Hand-over after the visit to the university's fibre laboratory

They need a benchtop electrospinning machine: polymer solution leaves a needle at up to 30 kV and dries into a fibre mat on an earthed, moving collector. Today they improvise in a fume cupboard, and their mats differ from day to day.

What they asked for:
- Mats of 220 x 175 mm, with a collector surface speed from 2 to 14 m/s.
- A gap of 30 to 180 mm between needle and collector. Gap and angle are set before a run; during it, the needle only sweeps across the mat, at up to 80 mm/s. Needle, tube and lead weigh 0.2 kg.
- Dosing of 0.2 to 20 ml/h from their 20 ml Luer-lock syringes (22 mm barrel, 20 mm bore), with 90 N on the plunger. Other barrels, from 8 to 27 mm, must fit too.
- Spinning at up to 45 °C in a 20 °C room. The solvents are ethanol, acetone and DMF; vapour must leave by their 63 mm exhaust hose.
- A clear view of the jet from the front and both sides.
- No access to high voltage or a fast collector, even after a power cut. Guard locking to ISO 14119; nobody should wait over 30 s for the door.
- One 220 V, 50 Hz socket, 1,100 W.
- Four spare control connections for a flat collector, which we'll offer later.

It stands on a bench space 800 mm wide and 750 mm deep, under a shelf 1,000 mm above the bench. Four people carry it in, so 90 kg at most.

We expect to sell 50 a year. To meet the price they hinted at, parts and labour must stay under €6,000. We're a small laboratory-equipment workshop: there's no money for tooling beyond simple drilling jigs, and two fitters build every machine.

The designer's answer:

## What the spinning process demands

- **Collector:** a drum of 80 mm has 251 mm of circumference, enough to cut a 220 mm mat. At 3,800 rpm its surface runs at π × 0.08 × 63.3 = 15.9 m/s.
- **Dosing:** 0.2 ml/h through a 20 mm bore is 0.00018 mm/s. Emptying 20 ml takes 64 mm of stroke.
- **Heat:** exhausting 27 m³/h of air warmed by 25 K takes about 225 W. Some 1.6 m² of wall at 6 W/m²K loses 240 W more.
- **Vapour:** 20 ml/h of ethanol makes about 8 litres of vapour. In 20 m³/h of air that is 0.04 %, against a lower explosive limit near 3.3 %.
- **Arm:** 0.2 kg at 288 mm plus the links' own weight loads the shoulder with about 0.9 N m.

## Where collector, needle and syringe go

| Choice | Taken | Alternative | Why it loses |
|---|---|---|---|
| Collector | 80 x 200 drum | 70 mm drum | 220 mm circumference leaves no trim; 14 m/s needs 3,820 rpm |
| Needle carrier | Three hand-set joints on a driven slide | Three powered joints | Three more geared drives and their cables beside 30 kV, for settings made once a run |
| | | Upright column | At a 180 mm gap the spinneret's nut tops out at z 696, and the live feed tube has only 50 mm to bend under the earthed roof |
| Sweep | Toothed belt, 40 mm/turn | Screw, 2 mm lead | 80 mm/s needs 2,400 rpm instead of 120 |
| Syringe | Inside the chamber | Outside | The live solution would leave the guard |
| Heating | Radiant lamps | Fan heater | Its draught would blow the jet about |
| Frame | Bolted slot profile | Welded tube | Needs a welding jig and separate glazing frames |

The cost aim decides for the unpowered arm. Drum, slide and pump stand side by side on the deck, with the electrics in a bay below.

## Turning the drum without current in its bearings

A 24 V, 100 W brushless motor drives the drum directly. It gives 0.24 N m. The drum's inertia is about 0.0019 kg m², so reaching 3,800 rpm takes 0.0019 × 398 / 0.24 = 3.2 s, plus drag.

Two 6000 bearings sit in steel sleeves in acetal supports. With the insulating coupling, this leaves the collector current one way out: a carbon brush on the shaft's end. Metal supports would let it pass through the balls. A wave washer preloads the front bearing.

## Sweeping and aiming the needle

The carriage runs in four bronze bushes on two 8 mm rods, 48 mm apart. It travels 278 mm and passes both ends of the drum. The stepper's 0.42 N m on a 6.37 mm pitch radius gives 66 N at standstill; I count on 33 N. Accelerating about 0.7 kg, friction and cable drag need under 10 N.

Each arm joint is a tongue between two cork washers, squeezed by a 660 N disc spring. With friction of 0.35 and a mean radius of 5.9 mm, that holds 2 × 0.35 × 660 × 0.0059 = 2.7 N m, three times the load. The links are acetal because the needle is live.

For wide gaps the upper arm leans back 71° and the needle slants. At a 200 mm gap it points 40° below level, and live metal stays over 60 mm below the lamp faces. The live tube runs closer.

## Pushing a live syringe slowly

A 0.9° stepper turns a screw of 1 mm lead. With 32 microsteps, 0.2 ml/h is still 2.3 microsteps a second. The drive is rated at 180 N, twice the need. V saddles centre every barrel sideways, and nylon studs hold the clamp bars. An aluminium plate takes the motor's heat and thrust off the plastic rear plate.

## Warm air, vapour and a locked door

Four lamps, each 175 W at 230 V, give about 650 W at 220 V, against the 465 W needed. Fresh air enters past their necks, and a roof fan draws it out through a 63 mm spigot. A flow switch set to 2.2 m/s in the 57 mm bore proves 20 m³/h. High voltage and heat wait for 120 s of that flow, more than four changes of air. A separate limiter trips at 55 °C.

A spring locks the door's guard bolt and a solenoid releases it, so a power cut leaves it locked. On request, two contactors in series drop voltage, heat and motors, and a relay lays the drum motor on resistors. With an estimated time constant of 3 s, 3,800 rpm fall to 5 rpm in 20 s; then a timer draws the bolt, whether or not the drum has stopped. So the run-down has to be measured, and a slower one needs a longer delay or other resistors. A brake that fails later would go unnoticed, so a standstill monitor must be added that keeps the bolt shut while the drum turns.

## Pieces for fifty machines a year

| Pieces | Material | Process and its demand on the shape |
|---|---|---|
| Frame, door members | 6063-T6 | Sawn and jig-drilled; square ends, shared sections |
| Panels, floor, roof | DC01; 5052-H32 for floor and roof | Laser, powder coat; flat, with bare earth points |
| Roof box, lamp carrier | DC01, galvanised DX51D | Laser and fold; one inside radius, 1.5 mm |
| Rear wall | Stainless 304 | Laser; flat |
| Deck, liner | 6061-T6, PP | Laser; flat |
| Drum tube, discs, shaft | 304, 6061-T6, 303 | Turned; journals ground |
| Slide blocks, carriage | 6061-T6, bare | Milled; few set-ups |
| Drum supports, arm, pusher | Acetal | Milled from plate |
| Pump base, plates, clamp bars, spacers; outrigger | Acetal | Milled from plate; spacers turned |
| High-voltage bush | PTFE | Turned |

Nothing needs a mould or die of its own. Motors, bearings, belt, lamps, instruments, guard lock and high-voltage supply are bought.

## Leads that move and leads that don't

The high-voltage lead rises through the PTFE bush. Nylon clips take it to mid-stroke, where it rolls in a U to a plastic outrigger on the carriage. The PTFE feed tube has a free loop. Drives plug into the stainless rear wall, with their wiring behind it. Mains reaches the roof outside the chamber, by a cord with a plug. Each earth lug takes one wire.

## Building and servicing

The fitters load the slot nuts, close the frame round the side panes, and fit floor, deck and rear wall. Drum unit, slide and pump are built on the bench, lowered in and held by four M5 screws each. Roof, panels and door follow. Once its leads are off, the same screws release a unit for service.

## Check against the visit's list

| Target | Verdict |
|---|---|
| Mat 220 x 175 mm | Met: 251 x 200 |
| 2 to 14 m/s | Top met: 15.9; steady running at 480 rpm to be tested |
| 30 kV | Supply met; insulation missed between syringe and feed knob, elsewhere to be tested |
| Gap 30 to 180 mm | Met: about 25 to 200, slanted above about 30 |
| Hand setting, 0.2 kg | Holds by calculation, friction to be tested; missed: a stop that keeps the arm below the lamps |
| Sweep 80 mm/s | Met: 100 |
| 0.2 to 20 ml/h | Range met; evenness to be tested |
| 90 N | Met in the 20 ml syringe: 180; less than 90 below a 10.6 mm bore |
| Barrels 8 to 27 mm | Met: 6.5 to 30 |
| 45 °C | Enough power; to be tested |
| Solvent vapour, 63 mm hose | Connection met; flow to be tested |
| View from three sides | Met: glass door and sides |
| ISO 14119, locked without power | Lock to the standard; whole circuit to be tested |
| Door within 30 s | With power on 20 s, if the measured run-down allows it; in a power cut it stays locked until a key through the roof draws the bolt. Open: nothing makes timer or key wait for the drum, so the standstill monitor and a delay or interlock for the key must be worked out |
| 220 V, 1,100 W | Met: lamps 650 + 37, 24 V supply 200, high voltage 30, instruments 9 make 926, about 1,000 W with losses |
| Four spare connections | Met: four sockets, wired to terminals in the bay |
| 800 x 750 x 1,000 mm | Met: 708 x 638 x 900, without mains plug |
| 90 kg | 75 kg planned, perhaps 81; to be weighed |
| 50 a year, no tooling beyond drilling jigs | Tooling met: no mould or die; the two fitters' hours per machine still to be worked out |
| €6,000 | Not costed; hand-set arm, stock profile and flat laser parts serve it, but parts and labour must be priced before release |

I accept these weak spots, except where I name a change:
- As modelled, an upright needle works only to a gap of about 120 mm; beyond that its live tube touches the lamps, which the stops below must rule out.
- Nothing stops a carelessly raised arm from hitting the lamps. It may stand upright only with the carriage at the door. The elbow's stop must keep the forearm bent by 90° or more. Even a raised hand then tops out at z 420 + 260 × cos 45° + 58 = 662, under lamp faces at 670, but the upright needle keeps a gap of only about 30 mm, so wider ones need a slant. And that clears only the hand: the needle's tip can still come within 20 mm of the lamps, and the live tube closer, too near at 30 kV. The arm as drawn is bent by only 85°, and at the shoulder's front stop a forearm held at 90° would drive the hand into the drum's brush cap, even with the carriage at the door. So the arm's pose, both stops, the tube's path and the lead's slack have to be worked out together.
- A stalled pump can push 350 N. That is 1.1 MPa in the 20 ml syringe, but below a 15 mm bore it exceeds the fittings' 2 MPa, so small syringes get less motor current. The controller sets it by itself, from the bore it needs for the flow rate anyway: below 15 mm it falls with the bore's area, which leaves about 100 N at stall with an 8 mm bore. The rated force falls too, to 180 × (8/15)² = 51 N there, and is under 90 N below a bore of 10.6 mm. The stall force is to be tested.
- Only 24 mm of air and the barrel's wall separate the live solution from the feed knob's set screw, which the lead screw earths; with an 8 mm barrel it is 21 mm. A PP shield between barrel and knob, carried back along the lead screw and out over the rods' earthed front nuts, 33 mm from the barrel, must block these paths; its size has to be worked out and its insulation tested.
- The slide runs open loop and unsealed.
- Acetone and DMF attack acrylic, so spills on it would have to be wiped off at once. Behind a locked door nobody can, so the pump's base, plates, clamp bars and spacers, and the outrigger below the arm, are acetal, which means more milling. Glue hardly holds on acetal, so the lead screw's bush is pressed in. The FKM piston and the feed tube's PVDF nut, as drawn, resist neither solvent: the nut must become acetal, and the syringes need pistons that resist both, such as PE or PTFE ones.

The model that follows still lacks the elbow stop, the shield, the standstill monitor, the key's delay or interlock, and the solvent-proof nut and piston. I won't release it until all are in.

design.py (build123d, millimetres) builds the pieces and their assembly, and ends with product, the parts list, where each made piece names the folder of its shop programs. Its other words: bodies: what moves as one, the first standing still; joins: how the copies of a body hold; joints: a tree, each at 0 in the pose drawn; after: joints that move first; holds_by: the pair that keeps a setting, or hand, or load; stops: copies that meet at the end of a range; couples: gears, screws, belts and cables; followers: pushed along until they touch; cables: drawn only; order: each copy with the way it comes from, and how far; show: about six seconds of the product at work; yearly: how many are made in a year; spec: the ratings, loads, sizes and flows of such a product; drives: what moves each axis; tools: tool points with their payload; unit: two parts of one bought reducer or screw; tolerances: datums, sizes and fits that matter, by piece. Part 1 of 6:

FILE: design.py
"""Benchtop electrospinning machine: a glazed cabinet with a collector roller, a spinneret arm on a belt slide and a syringe pump."""

import math

from build123d import *


X, Y, Z = Vector(1, 0, 0), Vector(0, 1, 0), Vector(0, 0, 1)
CUT = Mode.SUBTRACT
ON_BASE = (Align.CENTER, Align.CENTER, Align.MIN)
SIDES = (-1, 1)
PITCH = {3: 0.5, 4: 0.7, 5: 0.8, 6: 1, 8: 1.25, 12: 1.75}
CLEAR = {3: 3.4, 4: 4.5, 5: 5.5, 6: 6.6, 8: 9}
SINK = {3: 6.9, 5: 11.4}  # countersink for ISO 10642


def hole(kind, start, along, d, depth, **more):
    """A hole of kind drill, tap, ream, bore or seat (flat-bottomed). more: through, pitch, sink."""
    if kind in ("ream", "bore"):
        more["sink"] = d + 0.6  # lead-in
    if kind == "tap":
        more["pitch"] = more.get("pitch") or PITCH[d]
    return dict(kind=kind, at=Vector(start), along=Vector(along), d=d, depth=depth, **more)


def grid(xs, ys):
    return [(x, y) for x in xs for y in ys]


def both(size):
    return (-size, size)


# ---------------------------------------------------------------- cabinet
WIDTH, DEPTH, HEIGHT = 700, 600, 900
BAR, DECK_BAR = 40, 60  # slot 8 profiles 40 x 40 and 40 x 60
FRAME_Z, POST_L = 66, 680
TOP_Z = FRAME_Z + POST_L
POST_X, POST_Y = (WIDTH - BAR) / 2, (DEPTH - BAR) / 2
LONG_L, SIDE_L = WIDTH - 2 * BAR, DEPTH - 2 * BAR
BAY_H = 160
BAY_Z = FRAME_Z + BAR + BAY_H / 2
DECK_Z = FRAME_Z + BAR + BAY_H + DECK_BAR
LEVELS = (FRAME_Z + BAR / 2, DECK_Z - DECK_BAR / 2, TOP_Z - BAR / 2)
WINDOW_H = TOP_Z - BAR - DECK_Z
WINDOW_Z = DECK_Z + WINDOW_H / 2
SLOT, LIP, SLOT_ROOM, SLOT_DEEP, CORE = 8.2, 4.5, 20, 12.25, 6.8
MOUTH_W, MOUTH_DEEP = 10, 1
FLUTES, FLUTE_DEEP, PORT_AT, PORT_W = (9, 13), 0.3, 14.5, 5.2  # fine grooves beside each slot; corner ports for M6 thread-forming screws
FRAME_LOCK_T = 0.8  # toothed washers under the frame bolts cut through the anodising and earth every member
KEY_HOLE = 7  # hex keys reach the frame bolts through these, under the strips
FOOT_PLATE_T, FOOT_STUD_IN, FOOT_THREAD, FOOT_SCREWS = 6, 16, 28, grid(both(PORT_AT), both(PORT_AT))
PANE_T, PANE_IN, GASKET_LIP = 5, 8, 2
SHEET_T, PLATE_T = 1.5, 2.5
BLOCK_W, BLOCK_H, BLOCK_OUT, BLOCK_IN, BLOCK_SCREW = 16, 18, 17, 6.5, 9  # panel blocks
PANEL_GAP, BLOCK_END = 1, 11
FRONT_Y = -POST_Y - BLOCK_OUT - SHEET_T
WALL_Y = POST_Y - BLOCK_IN - SHEET_T
LONG_BLOCKS = (BLOCK_END - LONG_L / 2, 0, LONG_L / 2 - BLOCK_END)
SIDE_BLOCKS = (BLOCK_END - SIDE_L / 2, 0, SIDE_L / 2 - BLOCK_END)
WALL_BLOCK_Z = 116
WALL_SCREWS = grid(both(LONG_L / 2 - BLOCK_SCREW), both(WALL_BLOCK_Z)) + grid([0], both(WINDOW_H / 2 - BLOCK_SCREW))
VENT_D, VENT_PITCH, VENT_RINGS = 4, 11, 4
LOOM_X, LOOM_Y, LOOM_D = (-250, -140, 100, 200, 40, -25), 283.5, 18  # cable ways through the rear deck rail, the first for mains only
CORD_X, CORD_NOTCH = -100, 26  # the roof box's mains cord rises through the rear top rail, outside the chamber, and the air flow switch's lead opposite it
CORD_CLIP_Z = 630  # a P-clip on the back of the rear wall takes its pull
ROOF_SCREWS = grid(both(255), both(POST_Y)) + grid(both(POST_X), both(205))
FLOOR_SCREWS = grid(both(295), both(POST_Y)) + grid(both(POST_X), both(205))
FLOOR_INSET = 8
DECK_T, LINER_T, LINER_GAP, ANGLE, ANGLE_T, ANGLE_L = 6, 4, 2, 40, 5, 480
DECK_UNDER = DECK_Z - LINER_T - DECK_T
ANGLE_SCREWS, DECK_SCREW_IN = (-210, 0, 210), 25

RAIL_HOLES = {n: [hole("tap", (0, 0, s * n / 2), -s * Z, 8, 20) for s in SIDES] for n in (LONG_L, SIDE_L)}
LOOM_HOLES = [hole("drill", (LOOM_Y - POST_Y, DECK_BAR / 2, x), -Y, LOOM_D, DECK_BAR, through=True) for x in LOOM_X]
CORD_HOLES = [hole("drill", (LOOM_Y - POST_Y, BAR / 2, x), -Y, LOOM_D, BAR, through=True) for x in both(CORD_X)]
POST_HOLES = [hole("drill", Z * (z - FRAME_Z) - way * BAR / 2, way, KEY_HOLE, BAR, through=True) for z in LEVELS for way in (X, Y)] + [hole("tap", (0, 0, 0), Z, 12, FOOT_THREAD)]
ANGLE_HOLES = [hole("drill", (0, DECK_UNDER - LEVELS[1], z), X, CLEAR[5], ANGLE_T, through=True) for z in ANGLE_SCREWS]
ANGLE_HOLES += [hole("tap", (DECK_SCREW_IN, 0, z), Y, 5, ANGLE_T, through=True) for z in ANGLE_SCREWS]

# ---------------------------------------------------------------- door
DOOR_W, DOOR_H, CAP_T, PEG_D, PEG_L = 614, 376, 4, 7, 8
STILE_L, DOOR_RAIL_L = DOOR_H - 2 * CAP_T, DOOR_W - 2 * BAR
STILE_X, DOOR_RAIL_Z = (DOOR_W - BAR) / 2, (DOOR_H - BAR) / 2
DOOR_WINDOW_H = DOOR_H - 2 * BAR
FACE_Y = -DEPTH / 2
HINGE_Z, HINGE_H, HINGE_LEAF, HINGE_T, HINGE_SCREW_Z, HINGE_FLOOR = (WINDOW_Z - 105, WINDOW_Z + 105), 48, 36, 6, 12.5, 3
HINGE_X = (STILE_X + POST_X) / 2
LATCH_Z, LATCH_THROW = 520, 14
SADDLE_W, SADDLE_H, SADDLE_T, SADDLE_EAR, SADDLE_BOSS, SADDLE_SCREW = 28, 62, 12, 5, 35, 23.5
BOLT_W, BOLT_T, BOLT_TIP, BOLT_END, BOLT_GRIP, TONGUE_W, TONGUE_L, BOLT_PIN = 29, 3, -34, 48, 20, 16, 13, 3
BOLT_WAY = (BOLT_W + 0.4, BOLT_T + 0.3)
DETENT_Y, DETENT_HOLE, DETENT_D, DETENT_L, DETENT_BALL, DETENT_STROKE = 8, 3, 6, 7, 5, 1.5  # a ball plunger keeps the bolt shot or drawn
DETENT_Z = BOLT_T + math.sqrt(DETENT_BALL**2 - DETENT_HOLE**2) / 2
DETENT_DROP = DETENT_Z - DETENT_BALL / 2 - BOLT_WAY[1] + DETENT_STROKE
KEEPER_X, KEEPER_T, KEEPER_SCREW, KEEPER_FLOOR, KEEPER_POCKET = (-8, 19), 12, 8, 4, (TONGUE_L - 1, TONGUE_W + 6, 3)
STOP_X, STOP_SPAN, STOP_H, STOP_SCREWS = -63, (-38, 116), 72, (-20, 98)  # door stop and guard lock, from the actuator's middle toward the latch
LOCK_DROP, LOCK_SPAN, LOCK_SIDE, LOCK_GLAND, LOCK_SCREWS, LOCK_GRIP = 42, (-20, 110), 30, 12, grid((36, 100), both(9)), 24.5
LOCK_SLOT, LOCK_BOLT_D, LOCK_BOLT_Y, LOCK_BOLT_Z, LOCK_THROW = (24, 5, 24), 5, (-4.5, 6.5), 12, 7  # the slot leaves room for the door's arc and sag
ACTUATOR, ACTUATOR_SCREW, BLADE, BLADE_EYE = (44, 20, 4), 14, (14, 3, 27), (9, 8)
RELEASE_X = 60  # without power, a key through the roof draws the lock's bolt
RELEASE_AT = (STOP_X - RELEASE_X, FACE_Y + BAR + DECK_T + LOCK_SIDE / 2)
SEAL_LIP, SEAL_PRESS = 12, 0.3  # lip seals in the frame's slots wipe the door's edges
DOOR_SEALS = {"long": (LONG_L, (WINDOW_H - DOOR_H) / 2), "short": (DOOR_H - 1, (LONG_L - DOOR_W) / 2)}  # length and gap
RAIL_HOLES[DOOR_RAIL_L] = [hole("tap", (0, 0, s * DOOR_RAIL_L / 2), -s * Z, 8, 20) for s in SIDES]
STILE_HOLES = [hole("drill", (-BAR / 2, 0, z), X, KEY_HOLE, BAR, through=True) for z in both(DOOR_RAIL_Z)]
STILE_HOLES += [hole("ream", (0, 0, s * STILE_L / 2), -s * Z, PEG_D, PEG_L + 1) for s in SIDES]
SADDLE_HOLES = [hole("drill", (0, y, 0), Z, CLEAR[5], SADDLE_EAR, through=True) for y in both(SADDLE_SCREW)] + [hole("ream", (0, 0, BOLT_WAY[1]), Z, BOLT_PIN - 0.02, 5)]
SADDLE_HOLES += [hole("seat", (0, DETENT_Y, BOLT_WAY[1]), Z, DETENT_D - 0.1, DETENT_L)]
KEEPER_HOLES = [h for y in both(KEEPER_SCREW) for h in (hole("drill", (0, y, KEEPER_T), -Z, CLEAR[5], KEEPER_T, through=True), hole("seat", (0, y, KEEPER_T), -Z, 9.5, KEEPER_T - KEEPER_FLOOR))]
STOP_HOLES = [hole("tap", (x, y - LOCK_DROP, DECK_T), -Z, 4, DECK_T, through=True) for x, y in LOCK_SCREWS]

# ---------------------------------------------------------------- roof box and lamps
# Four radiant lamps, whose glass stays under 200 C, heat the chamber. The roof fan draws 27 m3/h out of it at 120 Pa into the exhaust hose, and nothing is blown back.
# Fresh air comes in through the box and past the lamps' necks, so holders and cut-out stand in clean air; at the least flow of 20 m3/h the chamber is 6 Pa below the room.
BOX_W, BOX_D, BOX_FLANGE, BOX_RELIEF, BOX_SEAM = 340, 320, 20, 1, 0.5
ROOF_Z = TOP_Z + PLATE_T
BOX_H = HEIGHT - ROOF_Z
BOX_SCREWS = grid(both(BOX_W / 2 - BOX_FLANGE + 7), both(120))
BOX_SOCKET_Z, BOX_VENTS, BOX_VENT = 45, grid([80], range(40, 120, 10)), (80, 4)  # in the rear wall, from the box's foot
LAMPS, LAMP_HOLE, LIGHT_HOLE, LIGHT_DROP = grid(both(90), both(85)), 104, 44, 60
HEAT_LAMP, LIGHT_BULB = (125, 173, 38), (80, 113, 30)  # R125 and R80: diameter, length, neck
E27, E27_PITCH, E27_L = 26.4, 3.63, 22  # IEC 60061
E27_HOLDER_D, E27_HOLDER_L, E27_FLANGE, E27_SCREW, E27_DEEP = 38, 56, 5, 24, 26
CARRIER_W, CARRIER_L, CARRIER_H, CARRIER_FOOT, CARRIER_HOLE = 246, 236, 25, 22, 7
CARRIER_STUDS = grid(both(CARRIER_W / 2 + CARRIER_FOOT - 9), both(90))
E27_SCREWS = [(x, y + dy) for x, y in LAMPS + [(0, 0)] for dy in both(E27_SCREW)]
CUTOUT_Y, CUTOUT_SCREW, CUTOUT_H = -60, 12, 22
EXHAUST_AT, ROOF_FAN, BAY_FAN, FILTER_T = (0, 215), (60, 50, 38), (92, 82.5, 25), 5  # a fan's side, screw pitch and thickness
WALL_GROMMETS, WALL_GROMMET_Z, GROMMET_HOLE = {"lock": -270, "fan": 55, "earth": 270}, 688, 12
SPIGOT_D, SPIGOT_BORE, SPIGOT_L, SPIGOT_FLANGE, SPIGOT_T = 63, 57, 62, 86, 36  # for a 63 exhaust hose
SPIGOT_SCREWS = grid(both(ROOF_FAN[1] / 2), both(ROOF_FAN[1] / 2))
SPIGOT_HOLES = [hole("tap", (x, y, 0), Z, 4, 12) for x, y in SPIGOT_SCREWS]
FLOW_FLAT, FLOW_D, FLOW_IN, FLOW_OUT, FLOW_TIP = 40.5, 18, 12, 43, 16  # the air flow switch, M18 x 1, reaches into the spigot's bore
FLOW_PORT = hole("tap", (FLOW_FLAT, 0, SPIGOT_T / 2), -X, FLOW_D, FLOW_IN + 2, pitch=1, through=True)

# ---------------------------------------------------------------- control panel: place, face and cut-out of each instrument
BREAKER_AT, BREAKER_FACE, BREAKER_CUT = (-249, 184), (46, 54), (40, 49)
SHORT_RAIL_L, SHORT_RAIL_SCREW, BREAKER_PILLAR = 76, 30, 60  # the breaker clips on a rail that stands on two pillars
ESTOP_AT, ESTOP_HOLE, ESTOP_TRAVEL = (-174, 184), 22.3, 5
SCREEN_AT, SCREEN_FACE, SCREEN_CUT, SCREEN_GLASS, SCREEN_DEEP = (-40, 186), (142, 86), (132, 78), (98, 56), 34
THERMO_AT, THERMO_FACE, THERMO_CUT, THERMO_GLASS, THERMO_DEEP = (79, 220), (48, 48), (45, 45), (38, 27), 78  # IEC 61554
METER_AT, METER_FACE, METER_CUT, METER_GLASS, METER_DEEP = (188, 220), (96, 50), (92, 45), (69, 26), 78  # IEC 61554
PILOT_AT, PILOT_HOLE = (266, 220), 16.2
HV_AT, HV_FACE, HV_DEEP, HV_PROUD = (168, 151.5), (139, 40), 225, 2
HV_WINDOWS, HV_WINDOW = (-8, 28), (22, 12)

# ---------------------------------------------------------------- bay
PSU_AT, PSU_SIZE, PSU_SCREWS = (-160, 180), (215, 115, 30), grid(both(75), both(25))
DIN_AT, DIN_L, DIN_W, DIN_H, DIN_SCREW = (-60, -40), 470, 35, 7.5, 225  # EN 60715 top hat rail
LIMITER_AT = (-200, -150)  # on a short rail of its own
DIN_DEVICES = {"mains": (-245, 50, 52, 42), "roof": (-200, 36, 52, 42), "light": (-172, 16, 60, 55), "contactor": (-139, 45, 77, 80), "backup": (-92, 45, 77, 80),  # x, width, length, height
               "safety": (-45, 45, 99, 108), "earth": (5, 50, 52, 42), "signal": (57, 50, 52, 42), "brake": (99, 30, 60, 55), "resistor": (136, 40, 60, 50), "limiter": (LIMITER_AT[0], 22.5, 90, 100)}
SSR_AT, SSR_SCREW, SSR_BASE = (-190, 65), 23.8, 3
BOARD_AT, BOARD_SIZE, BOARD_T, BOARD_SCREWS, STANDOFF_L = (70, 110), (160, 110), 1.6, grid((-74, 0, 74), both(49)), 12
BOARD_Z = FRAME_Z - PLATE_T + STANDOFF_L
BOARD_PLUGS = {"power": (-60, 46), "motor power": (60, 46), "swing": (-22, 46), "pump": (30, 46), "screen": (-58, -46), "safety": (24, -46), "roller": (-16, -46), "lamp": (-37, -46), "fans": (52, -46), "air": (71, -3)}
DRIVER_AT, DRIVER_SCREW, DRIVER_BASE = (235, 110), 52, 3
PEDESTAL_Y, PEDESTAL_L, PEDESTAL_FOOT = -165, 160, 24
PEDESTAL_H = HV_AT[1] - HV_FACE[1] / 2 - FRAME_Z
PEDESTAL_SCREWS, HV_SCREWS = grid(both(HV_FACE[0] / 2 + PEDESTAL_FOOT - 9), both(60)), grid(both(50), both(60))
INLET_AT, INLET_CUT, INLET_SCREW, INLET_DEEP = (-200, 165), (27.5, 32), 20, 42  # IEC 60320 C14
CLINCH_HOLE, STANDOFF_HOLE, STUD_HOLE = 5.4, 4.2, 5
FLOOR_NUTS = [(x + s * screw, y) for (x, y), screw in ((DIN_AT, DIN_SCREW), (LIMITER_AT, SHORT_RAIL_SCREW)) for s in SIDES] + [(SSR_AT[0] + s * SSR_SCREW, SSR_AT[1]) for s in SIDES]
FLOOR_NUTS += [(DRIVER_AT[0], DRIVER_AT[1] + s * DRIVER_SCREW) for s in SIDES] + [(HV_AT[0] + x, PEDESTAL_Y + y) for x, y in PEDESTAL_SCREWS]

# ---------------------------------------------------------------- earthing points, each for one wire, and cable holders
INLET_EARTH, FLOOR_EARTH, DECK_EARTH, ROOF_EARTH, CARRIER_EARTH = (-275, 70), (-245, 70), (-120, 215), (90, 0), (45, 0)  # x and y
WALL_EARTH, COVER_EARTH = (-40, 370), (0, 520)  # x and z
UNIT_EARTHS = {"roller": (-270, 385), "roller drive": (-143, 385), "slide": (-24, 440), "pump": (150, 385)}  # on the rear wall, inside the chamber
BOX_EARTHS, BOX_EARTH_Z = {"Roof box": -30, "box to roof": -5, "box to carrier": 20}, 850
CONTROL_EARTH_X, REAR_EARTH_X, SIDE_EARTH_Y, FRAME_BOND_Y, TOP_BOND_X, DOOR_BOND_X = -135, -250, 120, 20, 190, 255
ROLLER_BOND, SLIDE_BOND = (57, 150), (-31, 8)  # on the roller's base and the slide's rear block; the aluminium of both units is bare, so every screwed face conducts
LOCK_T, PLAIN_T, SPRING_T = 0.6, 1, 0.5  # toothed, plain and wave washers; all are drawn flat, at their fitted height
SIDE_HOLDER_Y, FRONT_HOLDER_X, HOLDER_EYE = (140, -100), -255, 9

# ---------------------------------------------------------------- the cord's P-clip
P_CLIP_D = 7  # diameter of the cable, pipe or hose that it holds
P_CLIP_W = 12  # width of the steel band
P_CLIP_T = 0.8  # thickness of the band
P_CLIP_LINER = 1.5  # thickness of the rubber under the band
P_CLIP_BEND = 1.5  # inner radius of the upper leg's bend
P_CLIP_HOLE = 5.3  # screw hole
P_CLIP_HX = 12.0  # from the bundle's axis to the screw
P_CLIP_END = 18.0  # from the bundle's axis to the legs' end
P_CLIP_RUN = 4.36  # straight rubber on the lower leg
P_CLIP_ARC = 278  # how far the rubber goes round the loop
P_CLIP_WIDE = 14.4  # width over the rubber

# ---------------------------------------------------------------- rear wall
SOCKET_Z, SOCKET_HOLE, SOCKET_PLATE_H, SOCKET_PLATE_EDGE = 448, 16.2, 70, 7  # GX16
LEFT_PLATE, RIGHT_PLATE = (-238, -42), (30, 274)
LEFT_SOCKETS, RIGHT_SOCKETS, PROBE_GROMMETS = (-200, -160, -120, -80), (80, 120, 160), (200, 240)
PLATE_SCREWS = [(x, SOCKET_Z + z) for a, b in (LEFT_PLATE, RIGHT_PLATE) for x, z in grid((a + SOCKET_PLATE_EDGE, b - SOCKET_PLATE_EDGE), both(SOCKET_PLATE_H / 2 - SOCKET_PLATE_EDGE))]
HOLDER_AT, HOLDER_W, HOLDER_L, HOLDER_T, HOLDER_SCREW = (236, 400), 48, 52, 14, 14
PROBES = {"humidity": (10, -36, 14), "temperature": (-12, -40, 5)}  # x, y and diameter in the holder
HOLDER_HOLES = [hole("drill", (x, y, HOLDER_T / 2), -Z, d + 0.25, HOLDER_T, through=True) for x, y, d in PROBES.values()]
HOLDER_HOLES += [hole("tap", (x, 0, 0), -Y, 4, 12) for x in both(HOLDER_SCREW)]
HOLDER_HOLES += [hole("tap", (x, -HOLDER_L, 0), Y, 4, HOLDER_L + y - d / 2 + 0.8, through=True) for x, y, d in PROBES.values()]
LIMIT_PROBE_AT, LIMIT_PROBE_L, LIMIT_PROBE_HEAD = (-140, 540), 50, 5  # the temperature limiter's own probe, screwed into the wall
BUSH_AT, BUSH_D, BUSH_H, BUSH_THREAD, BUSH_PITCH, BUSH_SPIGOT, BUSH_BORE = (250, 185), 30, 27, 20, 1.5, 12, 4  # the high-voltage lead fills its bore
BUSH_GROOVES, BUSH_GROOVE_W, BUSH_GROOVE_D, BUSH_RELIEF = (7, 16), 4, 20, (17.6, 3)

# ---------------------------------------------------------------- roller
ROLLER_X, ROLLER_Y, ROLLER_Z, ROLLER_D, ROLLER_L = -200, -20, 415, 80, 200
ROLLER_WALL, DISC_D, DISC_T, HUB_D, HUB_L, PRESS = 3, 76, 12, 24, 8, 0.04
BEARING_D, BEARING_OD, BEARING_W, BEARING_LIP, FLOAT = 10, 26, 8, 22, 0.3  # 6000-2RS C3; the front one floats against its wave washer
SLEEVE_D, SLEEVE_BORE, SLEEVE_L, SLEEVE_FLANGE, SLEEVE_T = 30, BEARING_OD + 0.01, 7.5, 46, 4  # a steel sleeve, pressed in and screwed, keeps each bearing's fit when the acetal grows
PLASTIC_PRESS, JOURNAL_OVER = 0.09, 0.004  # the first is still tight in acetal at 50 C; the second is the middle of k5
SHAFT_D, SEAT_D, NOSE_D, NOSE_FLAT = 14, 12.5, 8, 0.8
ROLLER_BASE_W, ROLLER_BASE_T, ROLLER_BASE_Y = 132, 10, (-176, 178)
AXIS_H = ROLLER_Z - DECK_Z - ROLLER_BASE_T
EAR_W, EAR_H, EAR_SCREW, DOWEL_X, DOWEL_D, DOWEL_L = 18, 16, 10, 14, 4, 12
SUPPORTS = {"front": (-162, 22, 25, 25, 25), "rear": (96, 20, 46, 40, 12), "motor": (152, 12, 30, 30, 30)}  # front face, thickness, half width, top, corner
FRONT_BEARING_Y, REAR_BEARING_Y, COUPLING_Y, COUPLING_L, COUPLING_HUB = -148, 96, 119.5, 28, 8.5  # each shaft ends in its hub, clear of the floating disc
SHAFT_END_Y = COUPLING_Y + COUPLING_HUB
CAP_D, CAP_H, CAP_SCREW, CAP_RECESS, WAVE_T, BRUSH_D, BRUSH_L, BRUSH_Y = 50, 12, 19, 20, 1, 8, 16, 2.5
TERMINAL_Y, TERMINAL_FLAT, TERMINAL_L, TERMINAL_STUD, TERMINAL_HOLE = 6, 3, 25, 6, 6.5  # a brass pillar, screwed into the brush's holder, carries its lug outside the cap
CAP_Y = SUPPORTS["front"][0] - CAP_H
CAP_END = FRONT_BEARING_Y - WAVE_T - CAP_Y
EARTH_POST_Z, EARTH_POST_IN = -45, 12
GUARD_D, GUARD_WALL, GUARD_L, COUPLING_SCREWS = 50, 2, 35, (4.5, COUPLING_L - 4.5)
GUARD_HOLES = [hole("drill", (GUARD_D / 2, 0, SUPPORTS["motor"][0] - COUPLING_Y - y), -X, 6, GUARD_WALL + 1, through=True) for y in COUPLING_SCREWS]
BLDC_D, BLDC_L, BLDC_PILOT, BLDC_SHAFT, BLDC_SCREWS = 57, 72, 25, 25, grid(both(13.75), both(13.75))
ROLLER_DECK_SCREWS = grid(both(ROLLER_BASE_W / 2 - 10), (-125, 70))


def support_holes(name):
    _, thick, half, _, _ = SUPPORTS[name]
    ears = [hole("drill", (x, thick / 2, EAR_H - AXIS_H), -Z, CLEAR[5], EAR_H, through=True) for x in both(half + EAR_SCREW)]
    return ears + [hole("ream", (x, thick / 2, -AXIS_H), Z, DOWEL_D, DOWEL_L / 2 + 1) for x in both(DOWEL_X)]


def sleeve_seat(name, way, beyond):
    """From the face that looks at the roller: the sleeve's seat, the bore beyond it and the ways of two screws."""
    thick = SUPPORTS[name][1]
    face = thick if way.Y < 0 else 0
    screws = [hole("drill", (x, face, 0), way, CLEAR[3], thick, through=True) for x in both(CAP_SCREW)]
    return [hole("bore", (0, face, 0), way, SLEEVE_D - PLASTIC_PRESS, BEARING_W), hole("seat", (0, face, 0), way, beyond, thick, through=True), *screws]


FRONT_SUPPORT_HOLES = support_holes("front") + sleeve_seat("front", -Y, BEARING_OD + 0.1) + [hole("tap", (0, 0, EARTH_POST_Z), Y, 6, EARTH_POST_IN + 2)]
REAR_SUPPORT_HOLES = support_holes("rear") + sleeve_seat("rear", Y, BEARING_LIP)
SLEEVE_HOLES = [hole("tap", (x, 0, -SLEEVE_T), Z, 3, SLEEVE_T, through=True) for x in both(CAP_SCREW)]
MOTOR_BRACKET_HOLES = support_holes("motor") + [hole("seat", (0, 0, 0), Y, BLDC_PILOT + 0.1, SUPPORTS["motor"][1], through=True)]
MOTOR_BRACKET_HOLES += [hole("drill", (x, 0, z), Y, CLEAR[4], SUPPORTS["motor"][1], through=True) for x, z in BLDC_SCREWS]
EAR_SCREWS = [(x, y + thick / 2) for y, thick, half, _, _ in SUPPORTS.values() for x in both(half + EAR_SCREW)]
DOWELS = [(x, y + thick / 2) for y, thick, *_ in SUPPORTS.values() for x in both(DOWEL_X)]
ROLLER_BASE_HOLES = [hole("tap", (x, y, ROLLER_BASE_T), -Z, 5, ROLLER_BASE_T, through=True) for x, y in EAR_SCREWS + [ROLLER_BOND]]
ROLLER_BASE_HOLES += [hole("ream", (x, y, ROLLER_BASE_T), -Z, DOWEL_D - 0.02, ROLLER_BASE_T, through=True) for x, y in DOWELS]
ROLLER_BASE_HOLES += [hole("drill", (x, y, ROLLER_BASE_T), -Z, CLEAR[5], ROLLER_BASE_T, through=True) for x, y in ROLLER_DECK_SCREWS]
CAP_HOLES = [h for x in both(CAP_SCREW) for h in (hole("drill", (x, 0, 0), Z, CLEAR[3], CAP_H, through=True), hole("seat", (x, 0, 0), Z, 6, 4))]
CAP_HOLES += [hole("drill", (0, CAP_D / 2, TERMINAL_Y), -Y, TERMINAL_HOLE, CAP_D / 2 - TERMINAL_FLAT + 1, through=True)]

# ---------------------------------------------------------------- slide
SLIDE_X, SLIDE_W, SLIDE_BASE_T, SLIDE_BASE_Y = -22, 80, 12, (-240, 172)
SLIDE_Z = DECK_Z + SLIDE_BASE_T
ROD_D, ROD_X, ROD_Z, ROD_IN = 8, 24, 22, 10
FRONT_BLOCK_Y, FRONT_BLOCK_L, FRONT_BLOCK_H, FRONT_NOTCH = -224, 24, 34, (22, 12)
REAR_BLOCK_Y, REAR_BLOCK_L, REAR_BLOCK_H, BELT_WAY = 145, 54, 38, (20, 33)
SLIDE_ENDS = (FRONT_BLOCK_Y + FRONT_BLOCK_L / 2, REAR_BLOCK_Y - REAR_BLOCK_L / 2)
ROD_L = SLIDE_ENDS[1] - SLIDE_ENDS[0] + 2 * ROD_IN
BLOCK_SCREW_X, SENSOR_X, SENSOR_Z, SENSOR_L, SENSOR_OUT, BUFFER_L = 20, -32, 10, 30, 5, 6
NEMA, NEMA_L, NEMA_PILOT, NEMA_SCREWS, NEMA_SHAFT, NEMA_GRIP = 42.3, 40, 22, grid(both(15.5), both(15.5)), 24, 21  # NEMA 17
BELT_PITCH, PULLEY_TEETH, BELT_W, BELT_Z, BELT_BACK, BELT_LAND, BELT_TOOTH = 2, 20, 6, 22.5, 0.38, 0.25, 0.75  # GT2
PITCH_R = BELT_PITCH * PULLEY_TEETH / 2 / math.pi
TENSIONER_W, TENSIONER_L, TENSIONER_T, TENSIONER_SCREW, IDLER_W = 44, 30, 10, 16, 8.6
TENSIONER_LIP, JACK_X, JACK_L = (-21, -16, 8), 15, 12  # front, back and depth of the lip that takes two jack screws
CARRIAGE_W, CARRIAGE_L, CARRIAGE_Z, CARRIAGE_CHANNEL, CHANNEL_TOP, POST_SEAT = 72, 40, (7, 34), (-12, 6.8), 27, 2
BUSH_OD, BUSH_L = 12, 12
CLAMP_X, CLAMP_L, CLAMP_HEEL, CLAMP_SCREW_Y, CLAMP_SCREW_Z, CLAMP_TOOTH = (1.4, 6), 24, 2, 7, 12.5, 0.8
CLAMP_GROOVES, CLAMP_GROOVE_Z = range(1 - CLAMP_L // 2, CLAMP_L // 2, BELT_PITCH), BELT_Z - BELT_W / 2 - 1
SLIDE_DECK_SCREWS = grid(both(34), (-170, 70))
ARM_Y = -58
SWING_RANGE = (SLIDE_ENDS[0] + BUFFER_L + CARRIAGE_L / 2 - ARM_Y, SLIDE_ENDS[1] - BUFFER_L - CARRIAGE_L / 2 - ARM_Y)
SLIDE_BASE_SCREWS = grid(both(BLOCK_SCREW_X), (FRONT_BLOCK_Y, REAR_BLOCK_Y))
SLIDE_BASE_HOLES = [hole("drill", (x, y, 0), Z, CLEAR[5], SLIDE_BASE_T, through=True, sink=SINK[5]) for x, y in SLIDE_BASE_SCREWS]
SLIDE_BASE_HOLES += [hole("drill", (x, y, 0), Z, CLEAR[5], SLIDE_BASE_T, through=True) for x, y in SLIDE_DECK_SCREWS]
SLIDE_BASE_HOLES += [hole("drill", (x, REAR_BLOCK_Y + y, 0), Z, 7, SLIDE_BASE_T, through=True) for x, y in NEMA_SCREWS]  # a key reaches the motor's screws


def end_block_holes(length, facing):
    feet = [hole("tap", (x, 0, 0), Z, 5, 10) for x in both(BLOCK_SCREW_X)]
    return feet + [hole("tap", (SENSOR_X, facing * length / 2, SENSOR_Z), -facing * Y, 8, min(length, SENSOR_L - 2), pitch=1, through=True)]


FRONT_BLOCK_HOLES = end_block_holes(FRONT_BLOCK_L, 1) + [hole("tap", (x, 0, FRONT_BLOCK_H), -Z, 4, 9) for x in both(TENSIONER_SCREW)]
FRONT_BLOCK_HOLES += [h for x in both(ROD_X) for h in (hole("drill", (x, FRONT_BLOCK_L / 2, ROD_Z), -Y, CLEAR[4], FRONT_BLOCK_L, through=True), hole("seat", (x, FRONT_BLOCK_L / 2, ROD_Z), -Y, ROD_D + 0.05, ROD_IN))]
REAR_BLOCK_HOLES = [hole("drill", (SENSOR_X, -REAR_BLOCK_L / 2, SENSOR_Z), Y, 7, REAR_BLOCK_L, through=True)] + end_block_holes(REAR_BLOCK_L, -1)
REAR_BLOCK_HOLES += [hole("ream", (x, -REAR_BLOCK_L / 2, ROD_Z), Y, ROD_D + 0.03, ROD_IN + 1) for x in both(ROD_X)] + [hole("seat", (0, 0, REAR_BLOCK_H), -Z, NEMA_PILOT + 0.1, REAR_BLOCK_H, through=True)]
REAR_BLOCK_HOLES += [h for x, y in NEMA_SCREWS for h in (hole("drill", (x, y, REAR_BLOCK_H), -Z, CLEAR[3], NEMA_GRIP, through=True), hole("seat", (x, y, 0), Z, 6.5, REAR_BLOCK_H - NEMA_GRIP))]
REAR_BLOCK_HOLES += [hole("tap", (*SLIDE_BOND, REAR_BLOCK_H), -Z, 5, 12)]
TENSIONER_HOLES = [hole("tap", (0, 0, TENSIONER_T), -Z, 5, TENSIONER_T, through=True)]
JACK_HOLES = [hole("tap", (x, TENSIONER_LIP[0], -TENSIONER_LIP[2] / 2), Y, 3, TENSIONER_LIP[1] - TENSIONER_LIP[0], through=True) for x in both(JACK_X)]
CARRIAGE_HOLES = [hole("ream", (x, -CARRIAGE_L / 2, ROD_Z), Y, BUSH_OD, CARRIAGE_L, through=True) for x in both(ROD_X)]
CARRIAGE_HOLES += [hole("drill", (0, 0, CHANNEL_TOP), Z, CLEAR[5], CARRIAGE_Z[1] - POST_SEAT - CHANNEL_TOP, through=True, sink=SINK[5])]
CARRIAGE_HOLES += [hole("drill", (CARRIAGE_W / 2, y, CLAMP_SCREW_Z), -X, 3.5, CARRIAGE_W / 2 - CARRIAGE_CHANNEL[1], through=True) for y in both(CLAMP_SCREW_Y)]
CARRIAGE_HOLES += [hole("tap", (ROD_X, 0, CARRIAGE_Z[1] - POST_SEAT), -Z, 4, CARRIAGE_Z[1] - POST_SEAT - ROD_Z - BUSH_OD / 2 + 0.5, through=True)]  # between the bushes
CLAMP_HOLES = [hole("tap", (CLAMP_X[1], y, CLAMP_SCREW_Z), -X, 3, CLAMP_X[1] - CLAMP_X[0], through=True) for y in both(CLAMP_SCREW_Y)]

# ---------------------------------------------------------------- the high-voltage lead's loop
# Nylon clips lead it past the pump to the middle of the stroke. From there it rolls on the liner, in a U that is half the stroke long, to a clip on the carriage's outrigger.
LEAD_CLIP_W, LEAD_CLIP_T, LEAD_CLIP_SCREW, LEAD_CLIP_END = 10, 1.2, 9, 14
OUTRIGGER_X, OUTRIGGER_T, OUTRIGGER_TAB, MOVING_CLIP = (12, 68), 6, (20, 31), (64, 24)  # from the carriage's middle
LEAD_RUN_X, LEAD_RUN_Y, LEAD_TURN, LOOP_SPARE = 120, 100, 13, 8
ANCHOR = (LEAD_RUN_X - 2 * LEAD_TURN, ARM_Y + sum(SWING_RANGE) / 2 + MOVING_CLIP[1])
DECK_CLIPS = [(LEAD_RUN_X, LEAD_RUN_Y), (LEAD_RUN_X, ANCHOR[1]), ANCHOR]
DECK_CLIP_SCREWS = [(x + LEAD_CLIP_SCREW, y) for x, y in DECK_CLIPS]
LOOP_Y = (ANCHOR[1] + ARM_Y + MOVING_CLIP[1] + LEAD_CLIP_W) / 2 + (SWING_RANGE[1] - SWING_RANGE[0]) / 4 + LOOP_SPARE  # where the bend begins
OUTRIGGER_HOLES = [hole("tap", (MOVING_CLIP[0] - LEAD_CLIP_SCREW, MOVING_CLIP[1], OUTRIGGER_T), -Z, 4, OUTRIGGER_T, through=True)]

# ---------------------------------------------------------------- arm
SHOULDER_Z, UPPER_L, FORE_L, HAND_L, NEEDLE_AT = 420, 130, 130, 58, 28
LEAN, BEND = 18, 85  # the upper arm from upright, the forearm from straight
POST_H = SHOULDER_Z - SLIDE_Z - CARRIAGE_Z[1] + POST_SEAT
ARM_POST_W, POST_SHOULDER, LINK_R, FORE_R, TONGUE_T, FORK_T, WASHER_T = 22, 7, 10, 8, 16, 32, 1
HEEL_X, HEEL_Z, HEEL_L = 13, 2, 20  # the post's low rear shoulder lets the arm lean back for wide gaps, below the lamps
FORK_GAP, FORK_CORNER, POST_SEAT_W = TONGUE_T + 2 * WASHER_T, 1.6, TONGUE_T + 0.1
WEB_T, WEB_START, WEB_END, TAIL_L, HAND_T, HAND_THROAT, PIVOT_D, PIVOT_SINK = 4, 12, 10.4, 13, 8, 9, 6, 4.5
PIVOT_L, PIVOT_THREAD, DISC_SPRING_H = 25, 9.5, 0.8  # ISO 7379; the disc spring as fitted
TIE_AT, POST_TIE_Z, LEAD_D, TUBE_D = 26, -26, 4, 3
LUG_T, SPINNERET_D, SPINNERET_UP, SPINNERET_HEX, SPINNERET_FLANGE, SPINNERET_PORT = 0.8, 8, 20, 12, 4, 6  # M8 x 1 outside, an M5 port below
LUER_L, LUER_TIP, LUER_TAPER, LUER_THREAD, LUER_COLLAR, NEEDLE_L = 8.5, 3.95, 0.06, 7.8, 6.5, 20  # ISO 80369-7 Luer lock
NIPPLE_HEX, NIPPLE_THREAD, TUBE_IN, FERRULE_SEAT, FERRULE_UP, FERRULE_THREAD, FERRULE_H = 2.5, 4.5, 8, 5, 2.5, 6, 12
FERRULE_CONE = (FERRULE_SEAT - TUBE_D) / 2 / math.tan(math.radians(30))
LUER_END = -SPINNERET_FLANGE - NIPPLE_HEX - LUER_L
SHOULDER = Pos(SLIDE_X, ARM_Y, SHOULDER_Z)
UPPER = SHOULDER * Rot(0, -LEAN, 0)
FORE = UPPER * Pos(0, 0, UPPER_L) * Rot(0, -BEND, 0)
HAND = Pos((FORE * Pos(0, 0, FORE_L)).position)
SPINNERET = HAND * Pos(-NEEDLE_AT, 0, -HAND_T / 2 - LUG_T)
NEEDLE_TIP = (SPINNERET * Pos(0, 0, LUER_END - NEEDLE_L)).position
FRONT_STOP, BACK_STOP = [math.degrees(math.acos(z / math.hypot(WEB_START, WEB_T / 2)) - math.atan2(WEB_T / 2, WEB_START)) for z in (POST_SHOULDER, HEEL_Z)]
SHOULDER_RANGE = [-BACK_STOP - LEAN, FRONT_STOP - LEAN]
ELBOW_STOP = 180 - math.degrees(math.asin(FORE_R / math.hypot(WEB_END, WEB_T / 2)) + math.atan2(WEB_T / 2, WEB_END))
WRIST_STOP = 180 - math.degrees(math.asin(FORE_R / math.hypot(HAND_THROAT, HAND_T / 2)) + math.atan2(HAND_T / 2, HAND_THROAT))


def fork_holes(z):
    return [hole("ream", (0, -FORK_T / 2, z), Y, PIVOT_D, FORK_T, through=True), hole("seat", (0, -FORK_T / 2, z), Y, 10.5, PIVOT_SINK)]


ARM_POST_HOLES = [hole("ream", (0, -TONGUE_T / 2, 0), Y, PIVOT_D, TONGUE_T, through=True), hole("tap", (0, 0, -POST_H), Z, 5, 17)]
UPPER_HOLES = fork_holes(0) + fork_holes(UPPER_L)
FORE_HOLES = [hole("ream", (0, -TONGUE_T / 2, z), Y, PIVOT_D, TONGUE_T, through=True) for z in (0, FORE_L)]
HAND_HOLES = fork_holes(0) + [hole("drill", (-NEEDLE_AT, 0, HAND_T / 2), -Z, SPINNERET_D + 0.2, HAND_T, through=True)]

# ---------------------------------------------------------------- syringe pump; heights from the top of its base
PUMP_X, PUMP_BASE_W, PUMP_BASE_T, PUMP_BASE_Y = 198, 114, 12, (-155, 90)
PUMP_Z = DECK_Z + PUMP_BASE_T
PUMP_W, PUMP_H, PUMP_T = 84, 86, 10
PUMP_PLATES = {"front": -145, "middle": -85, "rear": 70}
PUMP_RODS, PUMP_ROD_END, PUMP_ROD_PLAIN = grid(both(29), (15, 42)), {-1: 17, 1: 28}, 5
PUMP_ROD_L = PUMP_PLATES["rear"] - PUMP_PLATES["front"] - PUMP_T
SPACER_D, SPACER_WALL = 12, 1.5
SPACER_L = PUMP_PLATES["middle"] - PUMP_PLATES["front"] - PUMP_T
MOTOR_PLATE_Z, MOTOR_PLATE_T, MOTOR_PLATE_EARTH, ROD_NUT_H = (2, 70), 4, (-30, 60), 4.7  # stands off the acetal on the rods' nuts
MOTOR_PLATE_Y = PUMP_PLATES["rear"] + PUMP_T + PLAIN_T + ROD_NUT_H
LEAD_Z, LEAD_L, LEAD, LEAD_PLAIN, PUMP_FOOT_X, STUD_X = 36, 250, 1, 14, 18, 29
KNOB_D, KNOB_L, KNOB_GAP, KNOB_SCREW, KNOB_FLAT = 32, 18, 2, 7, 0.8  # winds the pusher while the door is open and the motor is dead
PUMP_SENSOR, SENSOR_SUNK = (0, 10), 0.5  # under the earthed screw, 57 from the barrel, and sunk into the plates that stop the pusher
SYRINGE_Z, BARREL_D, BARREL_BORE, BARREL_L, FLANGE_W, FLANGE_T, PLUNGER_L, PISTON_L = 82, 22, 20, 97, 26, 2.5, 110.5, 9  # 20 ml, ISO 7886-1
VEE_Z = SYRINGE_Z - BARREL_D / math.sqrt(2)
BAR_W, BAR_T, BAR_NOSE, BAR_TIP, STUD_IN, STUD_L = 74, 10, 12, 8, 12, {"front": 60, "middle": 55}
PUSHER_Y, PUSHER_W, PUSHER_Z, PUSHER_T = -52, 76, (22, 96), 24
GUIDE_Y, GUIDE_TOP, TAB_W, TAB_Z, NUT_RECESS = (-13, 37), 56, 24, 2, 30  # the pusher's long foot, and the tab that carries the switches' target
GUIDE_L = GUIDE_Y[1] - GUIDE_Y[0]
FEED_RANGE = (PUSHER_Y + GUIDE_Y[1] - PUMP_PLATES["rear"], PUSHER_Y + GUIDE_Y[0] - PUMP_PLATES["middle"] - PUMP_T)  # the switches trip 2.5 before each end
THUMB_D, THUMB_ROOM, THUMB_SEAT = 24, 34, FLANGE_T + 0.3  # room for the plunger of a 30 barrel
RETAINER_T, RETAINER_SCREW, RETAINER_SLOT, RETAINER_Z, RETAINER_VEE, NUT_SCREW, TARGET_D = 3, 24, 28, 60, VEE_Z + 0.7, 8, 10
FLANGE_SEAT, FLANGE_SCREWS = 3, grid(both(36), [72])  # the barrel's flange drops in between the middle plate and a retainer
PUMP_DECK_SCREWS = grid(both(PUMP_BASE_W / 2 - 8), (-110, 35))
PUMP_BASE_SCREWS = grid(both(PUMP_FOOT_X), [y + PUMP_T / 2 for y in PUMP_PLATES.values()])
PUMP_BASE_HOLES = [hole("drill", (x, y, 0), Z, CLEAR[4], PUMP_BASE_T, through=True) for x, y in PUMP_BASE_SCREWS]
PUMP_BASE_HOLES += [hole("drill", (x, y, 0), Z, CLEAR[5], PUMP_BASE_T, through=True) for x, y in PUMP_DECK_SCREWS]

def pump_plate_holes(name):
    """The plates lie flat as they are made: y is up, z runs to the front."""
    def across(kind, x, y, d, **more):
        return hole(kind, (x, y, PUMP_T), -Z, d, PUMP_T, through=True, **more)
    holes = [across("drill", x, y, 8.2 if name == "middle" else 5.2) for x, y in PUMP_RODS] + [hole("tap", (x, 0, PUMP_T / 2), Y, 4, 10) for x in both(PUMP_FOOT_X)]
    if name != "rear":
        holes += [hole("tap", (x, PUMP_H, PUMP_T / 2), -Y, 4, STUD_IN + 1.5) for x in both(STUD_X)]
    if name != "front":
        holes += [across("tap", *PUMP_SENSOR, 8, pitch=1)]
    if name == "middle":
        holes += [across("tap", x, y, 3) for x, y in FLANGE_SCREWS]
    return holes + [across("bore", 0, LEAD_Z, BUSH_OD + 0.03 - PLASTIC_PRESS) if name == "middle" else across("drill", 0, LEAD_Z, CLEAR[8])]


PUSHER_HOLES = [hole("bore", (x, GUIDE_Y[0], z), Y, BUSH_OD + 0.03 - PLASTIC_PRESS, GUIDE_L, through=True) for x, z in PUMP_RODS if z > PUSHER_Z[0]]
PUSHER_HOLES += [hole("drill", (x, GUIDE_Y[0], z), Y, d, GUIDE_L, through=True) for (x, z), d in (((0, LEAD_Z), 10.5), (PUMP_SENSOR, TARGET_D - 0.1))]
PUSHER_HOLES += [hole("seat", (0, GUIDE_Y[1], LEAD_Z), -Y, NUT_RECESS, GUIDE_Y[1] - PUSHER_T)]
PUSHER_HOLES += [hole("tap", (x, 0, SYRINGE_Z), Y, 3, 9) for x in both(RETAINER_SCREW)] + [hole("tap", (x, PUSHER_T, LEAD_Z), -Y, 3, 9) for x in both(NUT_SCREW)]

DECK_SCREWS = grid(both(LONG_L / 2 - DECK_SCREW_IN), ANGLE_SCREWS)
UNIT_SCREWS = [(centre + x, y) for centre, screws in ((ROLLER_X, ROLLER_DECK_SCREWS), (SLIDE_X, SLIDE_DECK_SCREWS), (PUMP_X, PUMP_DECK_SCREWS)) for x, y in screws]
DECK_HOLES = [hole("drill", (x, y, DECK_T), -Z, CLEAR[5], DECK_T, through=True, sink=SINK[5]) for x, y in DECK_SCREWS]
DECK_HOLES += [hole("tap", (x, y, DECK_T), -Z, 5, DECK_T, through=True) for x, y in UNIT_SCREWS] + [hole("tap", (x, y, DECK_T), -Z, 4, DECK_T, through=True) for x, y in DECK_CLIP_SCREWS]
DECK_HOLES += [hole("tap", (*BUSH_AT, DECK_T), -Z, BUSH_THREAD, DECK_T, pitch=BUSH_PITCH, through=True), hole("drill", (*DECK_EARTH, DECK_T), -Z, STUD_HOLE, DECK_T, through=True)]


# ================================================================ features
def at(point, z=Z, x=None):
    """The place at a point whose z axis looks along z."""
    return Plane(point, x_dir=x or (X if abs(z.X) < 0.9 else Y), z_dir=z).location


def block(xs, ys, zs, mode=Mode.ADD):
    with Locations((xs[0], ys[0], zs[0])):
        Box(xs[1] - xs[0], ys[1] - ys[0], zs[1] - zs[0], align=(Align.MIN,) * 3, mode=mode)


def rod(d, start, length, along=Z, mode=Mode.ADD):
    with Locations(at(start, along)):
        Cylinder(d / 2, length, align=ON_BASE, mode=mode)


def half_section(points):
    """A sketch to revolve about z, from (radius, z) corners."""
    with BuildSketch(Plane.XZ) as section:
        Polygon(*points, align=None)
    return section.sketch


def hexagon(across, z=0):
    with BuildSketch(Plane.XY.offset(z)) as section:
        RegularPolygon(across / 2, 6, major_radius=False)
    return section.sketch


def pilot(h):
    """Diameter and full depth of the drill that goes before a tap or reamer."""
    if h["kind"] == "tap":
        return round((h["d"] - h["pitch"]) * 10 + 0.01) / 10, h["depth"] + 3 * h["pitch"]
    if h["kind"] == "ream":
        return round(h["d"] - 0.2, 1), h["depth"] + 1
    return h["d"], h["depth"]


def cut_holes(holes):
    for h in holes:
        with Locations(at(h["at"], -h["along"])):
            with Locations((0, 0, -h["depth"])):
                Cylinder(h["d"] / 2, h["depth"], align=ON_BASE, mode=CUT)
            if "sink" in h:
                with Locations((0, 0, (h["d"] - h["sink"]) / 2)):
                    Cone(h["d"] / 2, h["sink"] / 2, (h["sink"] - h["d"]) / 2, align=ON_BASE, mode=CUT)
            if h["kind"] in ("drill", "tap", "ream") and not h.get("through"):
                d, depth = pilot(h)
                with Locations((0, 0, -depth)):
                    Cylinder(d / 2, depth, align=ON_BASE, mode=CUT)
                with Locations((0, 0, -depth - 0.3 * d)):
                    Cone(0, d / 2, 0.3 * d, align=ON_BASE, mode=CUT)


def circles(d, points):
    """Holes in the sketch that is being drawn."""
    with Locations(*points):
        Circle(d / 2, mode=CUT)


def vent_field(centre):
    for ring in range(VENT_RINGS + 1):
        with Locations(centre), PolarLocations(ring * VENT_PITCH, max(6 * ring, 1)):
            Circle(VENT_D / 2, mode=CUT)


def fan_screws(fan):
    return grid(both(fan[1] / 2), both(fan[1] / 2))


def fan_grille(fan, centre):
    """Slots too narrow for a finger, and the fan's four screw holes."""
    radius = fan[0] / 2 - 3
    for k in range(-int(radius / 10 - 0.5), int(radius / 10 - 0.5) + 1):
        with Locations((centre[0], centre[1] + 10 * k)):
            SlotOverall(round(2 * math.sqrt(radius**2 - (10 * k) ** 2)), 6, mode=CUT)
    circles(CLEAR[4], [(centre[0] + x, centre[1] + y) for x, y in fan_screws(fan)])


# ================================================================ frame
def profile_section(high):
    """Slot 8 profile, BAR wide: a T-slot in each face, a core to tap and a port in each corner."""
    half, top = BAR / 2, high / 2
    flank = [(MOUTH_W / 2, 1), (MOUTH_W / 2, -MOUTH_DEEP), (SLOT / 2, -MOUTH_DEEP), (SLOT / 2, -LIP), (SLOT_ROOM / 2, -LIP), (SLOT_ROOM / 2, -LIP - 3), (5.25, -SLOT_DEEP)]
    void = [(PORT_AT + sx * PORT_W / 2, PORT_AT + sy * PORT_W / 2) for sx, sy in ((-1, -1), (1, -1), (1, 1), (-1, 1))]
    if high > BAR:
        void = [(1.2, 6.5), (6.2, 6.5), (11.5, 11.8), (18.2, 11.8), (18.2, top - 1.8), (11.8, top - 1.8), (11.8, top - 8.5), (6.1, top - 14.2), (1.2, top - 14.2)]
    with BuildSketch() as section:
        RectangleRounded(BAR, high, 2.5)
        with Locations(*[Rot(0, 0, turn) * Pos(0, half if turn % 180 else top) for turn in (0, 90, 180, 270)]):
            Polygon(*flank, *[(-x, y) for x, y in reversed(flank)], align=None, mode=CUT)
            for x in (x for flute in FLUTES for x in both(flute)):
                Polygon((x, -FLUTE_DEEP), (x + 3 * FLUTE_DEEP, FLUTE_DEEP), (x - 3 * FLUTE_DEEP, FLUTE_DEEP), align=None, mode=CUT)
        for sx, sy in grid(SIDES, SIDES):
            Polygon(*[(sx * x, sy * y) for x, y in void][:: sx * sy], align=None, mode=CUT)
        Circle(CORE / 2, mode=CUT)
    return section.sketch


def profile(high, length, holes):
    with BuildPart() as bar:
        extrude(profile_section(high), length / 2, both=True)
        cut_holes(holes)
    return bar.part


def make_post():
    with BuildPart() as post:
        extrude(profile_section(BAR), POST_L, dir=Z)
        cut_holes(POST_HOLES)
    return post.part


def make_long_rail():
    return profile(BAR, LONG_L, RAIL_HOLES[LONG_L])


def make_rear_top_rail():
    return profile(BAR, LONG_L, RAIL_HOLES[LONG_L] + CORD_HOLES)


def make_side_rail():
    return profile(BAR, SIDE_L, RAIL_HOLES[SIDE_L])


def make_front_deck_rail():
    return profile(DECK_BAR, LONG_L, RAIL_HOLES[LONG_L])


def make_rear_deck_rail():
    return profile(DECK_BAR, LONG_L, RAIL_HOLES[LONG_L] + LOOM_HOLES)


def make_side_deck_rail():
    return profile(DECK_BAR, SIDE_L, RAIL_HOLES[SIDE_L])


def make_door_stile():
    return profile(BAR, STILE_L, STILE_HOLES)


def make_door_rail():
    return profile(BAR, DOOR_RAIL_L, RAIL_HOLES[DOOR_RAIL_L])


def make_slot_strip(length):
    """Cover strip for slot 8: the cap lies flush in the mouth, and two barbed legs spring under the lips."""
    leg = [(MOUTH_W / 2 - 0.1, 0), (MOUTH_W / 2 - 0.1, -MOUTH_DEEP), (SLOT / 2 - 0.1, -MOUTH_DEEP), (SLOT / 2 - 0.1, -LIP), (SLOT / 2 + 0.35, -LIP), (SLOT / 2 + 0.35, -LIP - 0.3), (3.7, -LIP - 1.8), (3, -LIP - 1.8), (3, -MOUTH_DEEP)]
    with BuildPart() as strip:
        with BuildSketch():
            Polygon(*[(-x, y) for x, y in leg], *reversed(leg), align=None)
        extrude(amount=length / 2, both=True)
    return strip.part


def make_gasket(length):
    """Glazing channel for slot 8; its lips pinch a 5 mm pane."""
    side = [(SLOT / 2, -PANE_IN - 1.5), (SLOT / 2, -MOUTH_DEEP), (MOUTH_W / 2, -MOUTH_DEEP), (MOUTH_W / 2, 0.5), (3.5, GASKET_LIP), (PANE_T / 2 - 0.45, GASKET_LIP), (PANE_T / 2 - 0.45, 0), (PANE_T / 2, -1), (PANE_T / 2, -PANE_IN)]
    with BuildPart() as gasket:
        with BuildSketch():
            Polygon(*side, *[(-x, y) for x, y in reversed(side)], align=None)
        extrude(amount=length / 2, both=True)
    return gasket.part


def make_door_seal(length, gap):
    """Two barbed legs in slot 8, and a lip that the door bends inward as it shuts."""
    foot = [(MOUTH_W / 2, 0), (MOUTH_W / 2, -MOUTH_DEEP), (SLOT / 2, -MOUTH_DEEP), (SLOT / 2, -LIP), (SLOT / 2 + 0.5, -LIP), (3.4, -LIP - 2.5), (2.3, -LIP - 2.5), (2.3, -1.6)]
    lip = [(-3, 1.2), (SEAL_LIP - 0.5, gap + SEAL_PRESS), (SEAL_LIP, gap - 0.5), (-1, 0.4), (0, 0)]
    with BuildPart() as seal:
        with BuildSketch():
            Polygon(*reversed([*foot, *[(-x, y) for x, y in reversed(foot)], *lip]), align=None)
        extrude(amount=length / 2, both=True)
    return seal.part


def make_foot_plate():
    with BuildPart() as plate:
        with BuildSketch():
            RectangleRounded(BAR, BAR, 2.5)
            Circle(6.25, mode=CUT)
            circles(CLEAR[6], FOOT_SCREWS)
        extrude(amount=FOOT_PLATE_T)
    return plate.part


def make_deck_angle():
    with BuildPart() as angle:
        with BuildSketch():
            Polygon((0, 0), (ANGLE, 0), (ANGLE, ANGLE_T), (ANGLE_T, ANGLE_T), (ANGLE_T, ANGLE), (0, ANGLE), align=None)
        extrude(amount=ANGLE_L / 2, both=True)
        cut_holes(ANGLE_HOLES)
    return angle.part


def make_deck():
    with BuildPart() as deck:
        with BuildSketch():
            RectangleRounded(LONG_L - 2 * PANEL_GAP, SIDE_L - 2 * PANEL_GAP, 3)
        extrude(amount=DECK_T)
        cut_holes(DECK_HOLES)
    return deck.part


def make_deck_liner():
    with BuildPart() as liner:
        with BuildSketch():
            RectangleRounded(LONG_L - 2 * LINER_GAP, SIDE_L - 2 * LINER_GAP, 3)
            circles(BUSH_THREAD + 4, [BUSH_AT])
            circles(11, UNIT_SCREWS + [(PUMP_X + x, y) for x, y in PUMP_BASE_SCREWS])  # sleeves and screw heads, with room for the liner to grow
            circles(6.5, DECK_CLIP_SCREWS)
        extrude(amount=LINER_T)
    return liner.part


# ================================================================ sheet work
def make_floor():
    with BuildPart() as floor:
        with BuildSketch():
            Rectangle(WIDTH - 2 * FLOOR_INSET, DEPTH - 2 * FLOOR_INSET)
            with Locations(*grid(both(POST_X), both(POST_Y))):
                RectangleRounded(BAR + 4, BAR + 4, 2, mode=CUT)
            circles(CLEAR[5], FLOOR_SCREWS)
            circles(CLINCH_HOLE, FLOOR_NUTS)
            circles(CLEAR[4], [(PSU_AT[0] + x, PSU_AT[1] + y) for x, y in PSU_SCREWS])
            circles(STANDOFF_HOLE, [(BOARD_AT[0] + x, BOARD_AT[1] + y) for x, y in BOARD_SCREWS])
            circles(STUD_HOLE, [INLET_EARTH, FLOOR_EARTH])
        extrude(amount=PLATE_T)
    return floor.part


def make_roof():
    with BuildPart() as roof:
        with BuildSketch():
            RectangleRounded(WIDTH, DEPTH, 2.5)
            circles(6, ROOF_SCREWS)
            circles(CLEAR[5], BOX_SCREWS)
            circles(STUD_HOLE, [ROOF_EARTH])
            circles(LAMP_HOLE, LAMPS)
            circles(LIGHT_HOLE, [(0, 0)])
            circles(GROMMET_HOLE, [RELEASE_AT])
            with Locations(EXHAUST_AT):
                Circle(SPIGOT_BORE / 2, mode=CUT)
                circles(CLEAR[4], SPIGOT_SCREWS)
            with Locations(*grid(both(CORD_X), [LOOM_Y + CORD_NOTCH])):
                SlotCenterToCenter(2 * CORD_NOTCH, CORD_NOTCH, rotation=90, mode=CUT)  # open, so that the roof lifts off past the cord
        extrude(amount=PLATE_T)
    return roof.part
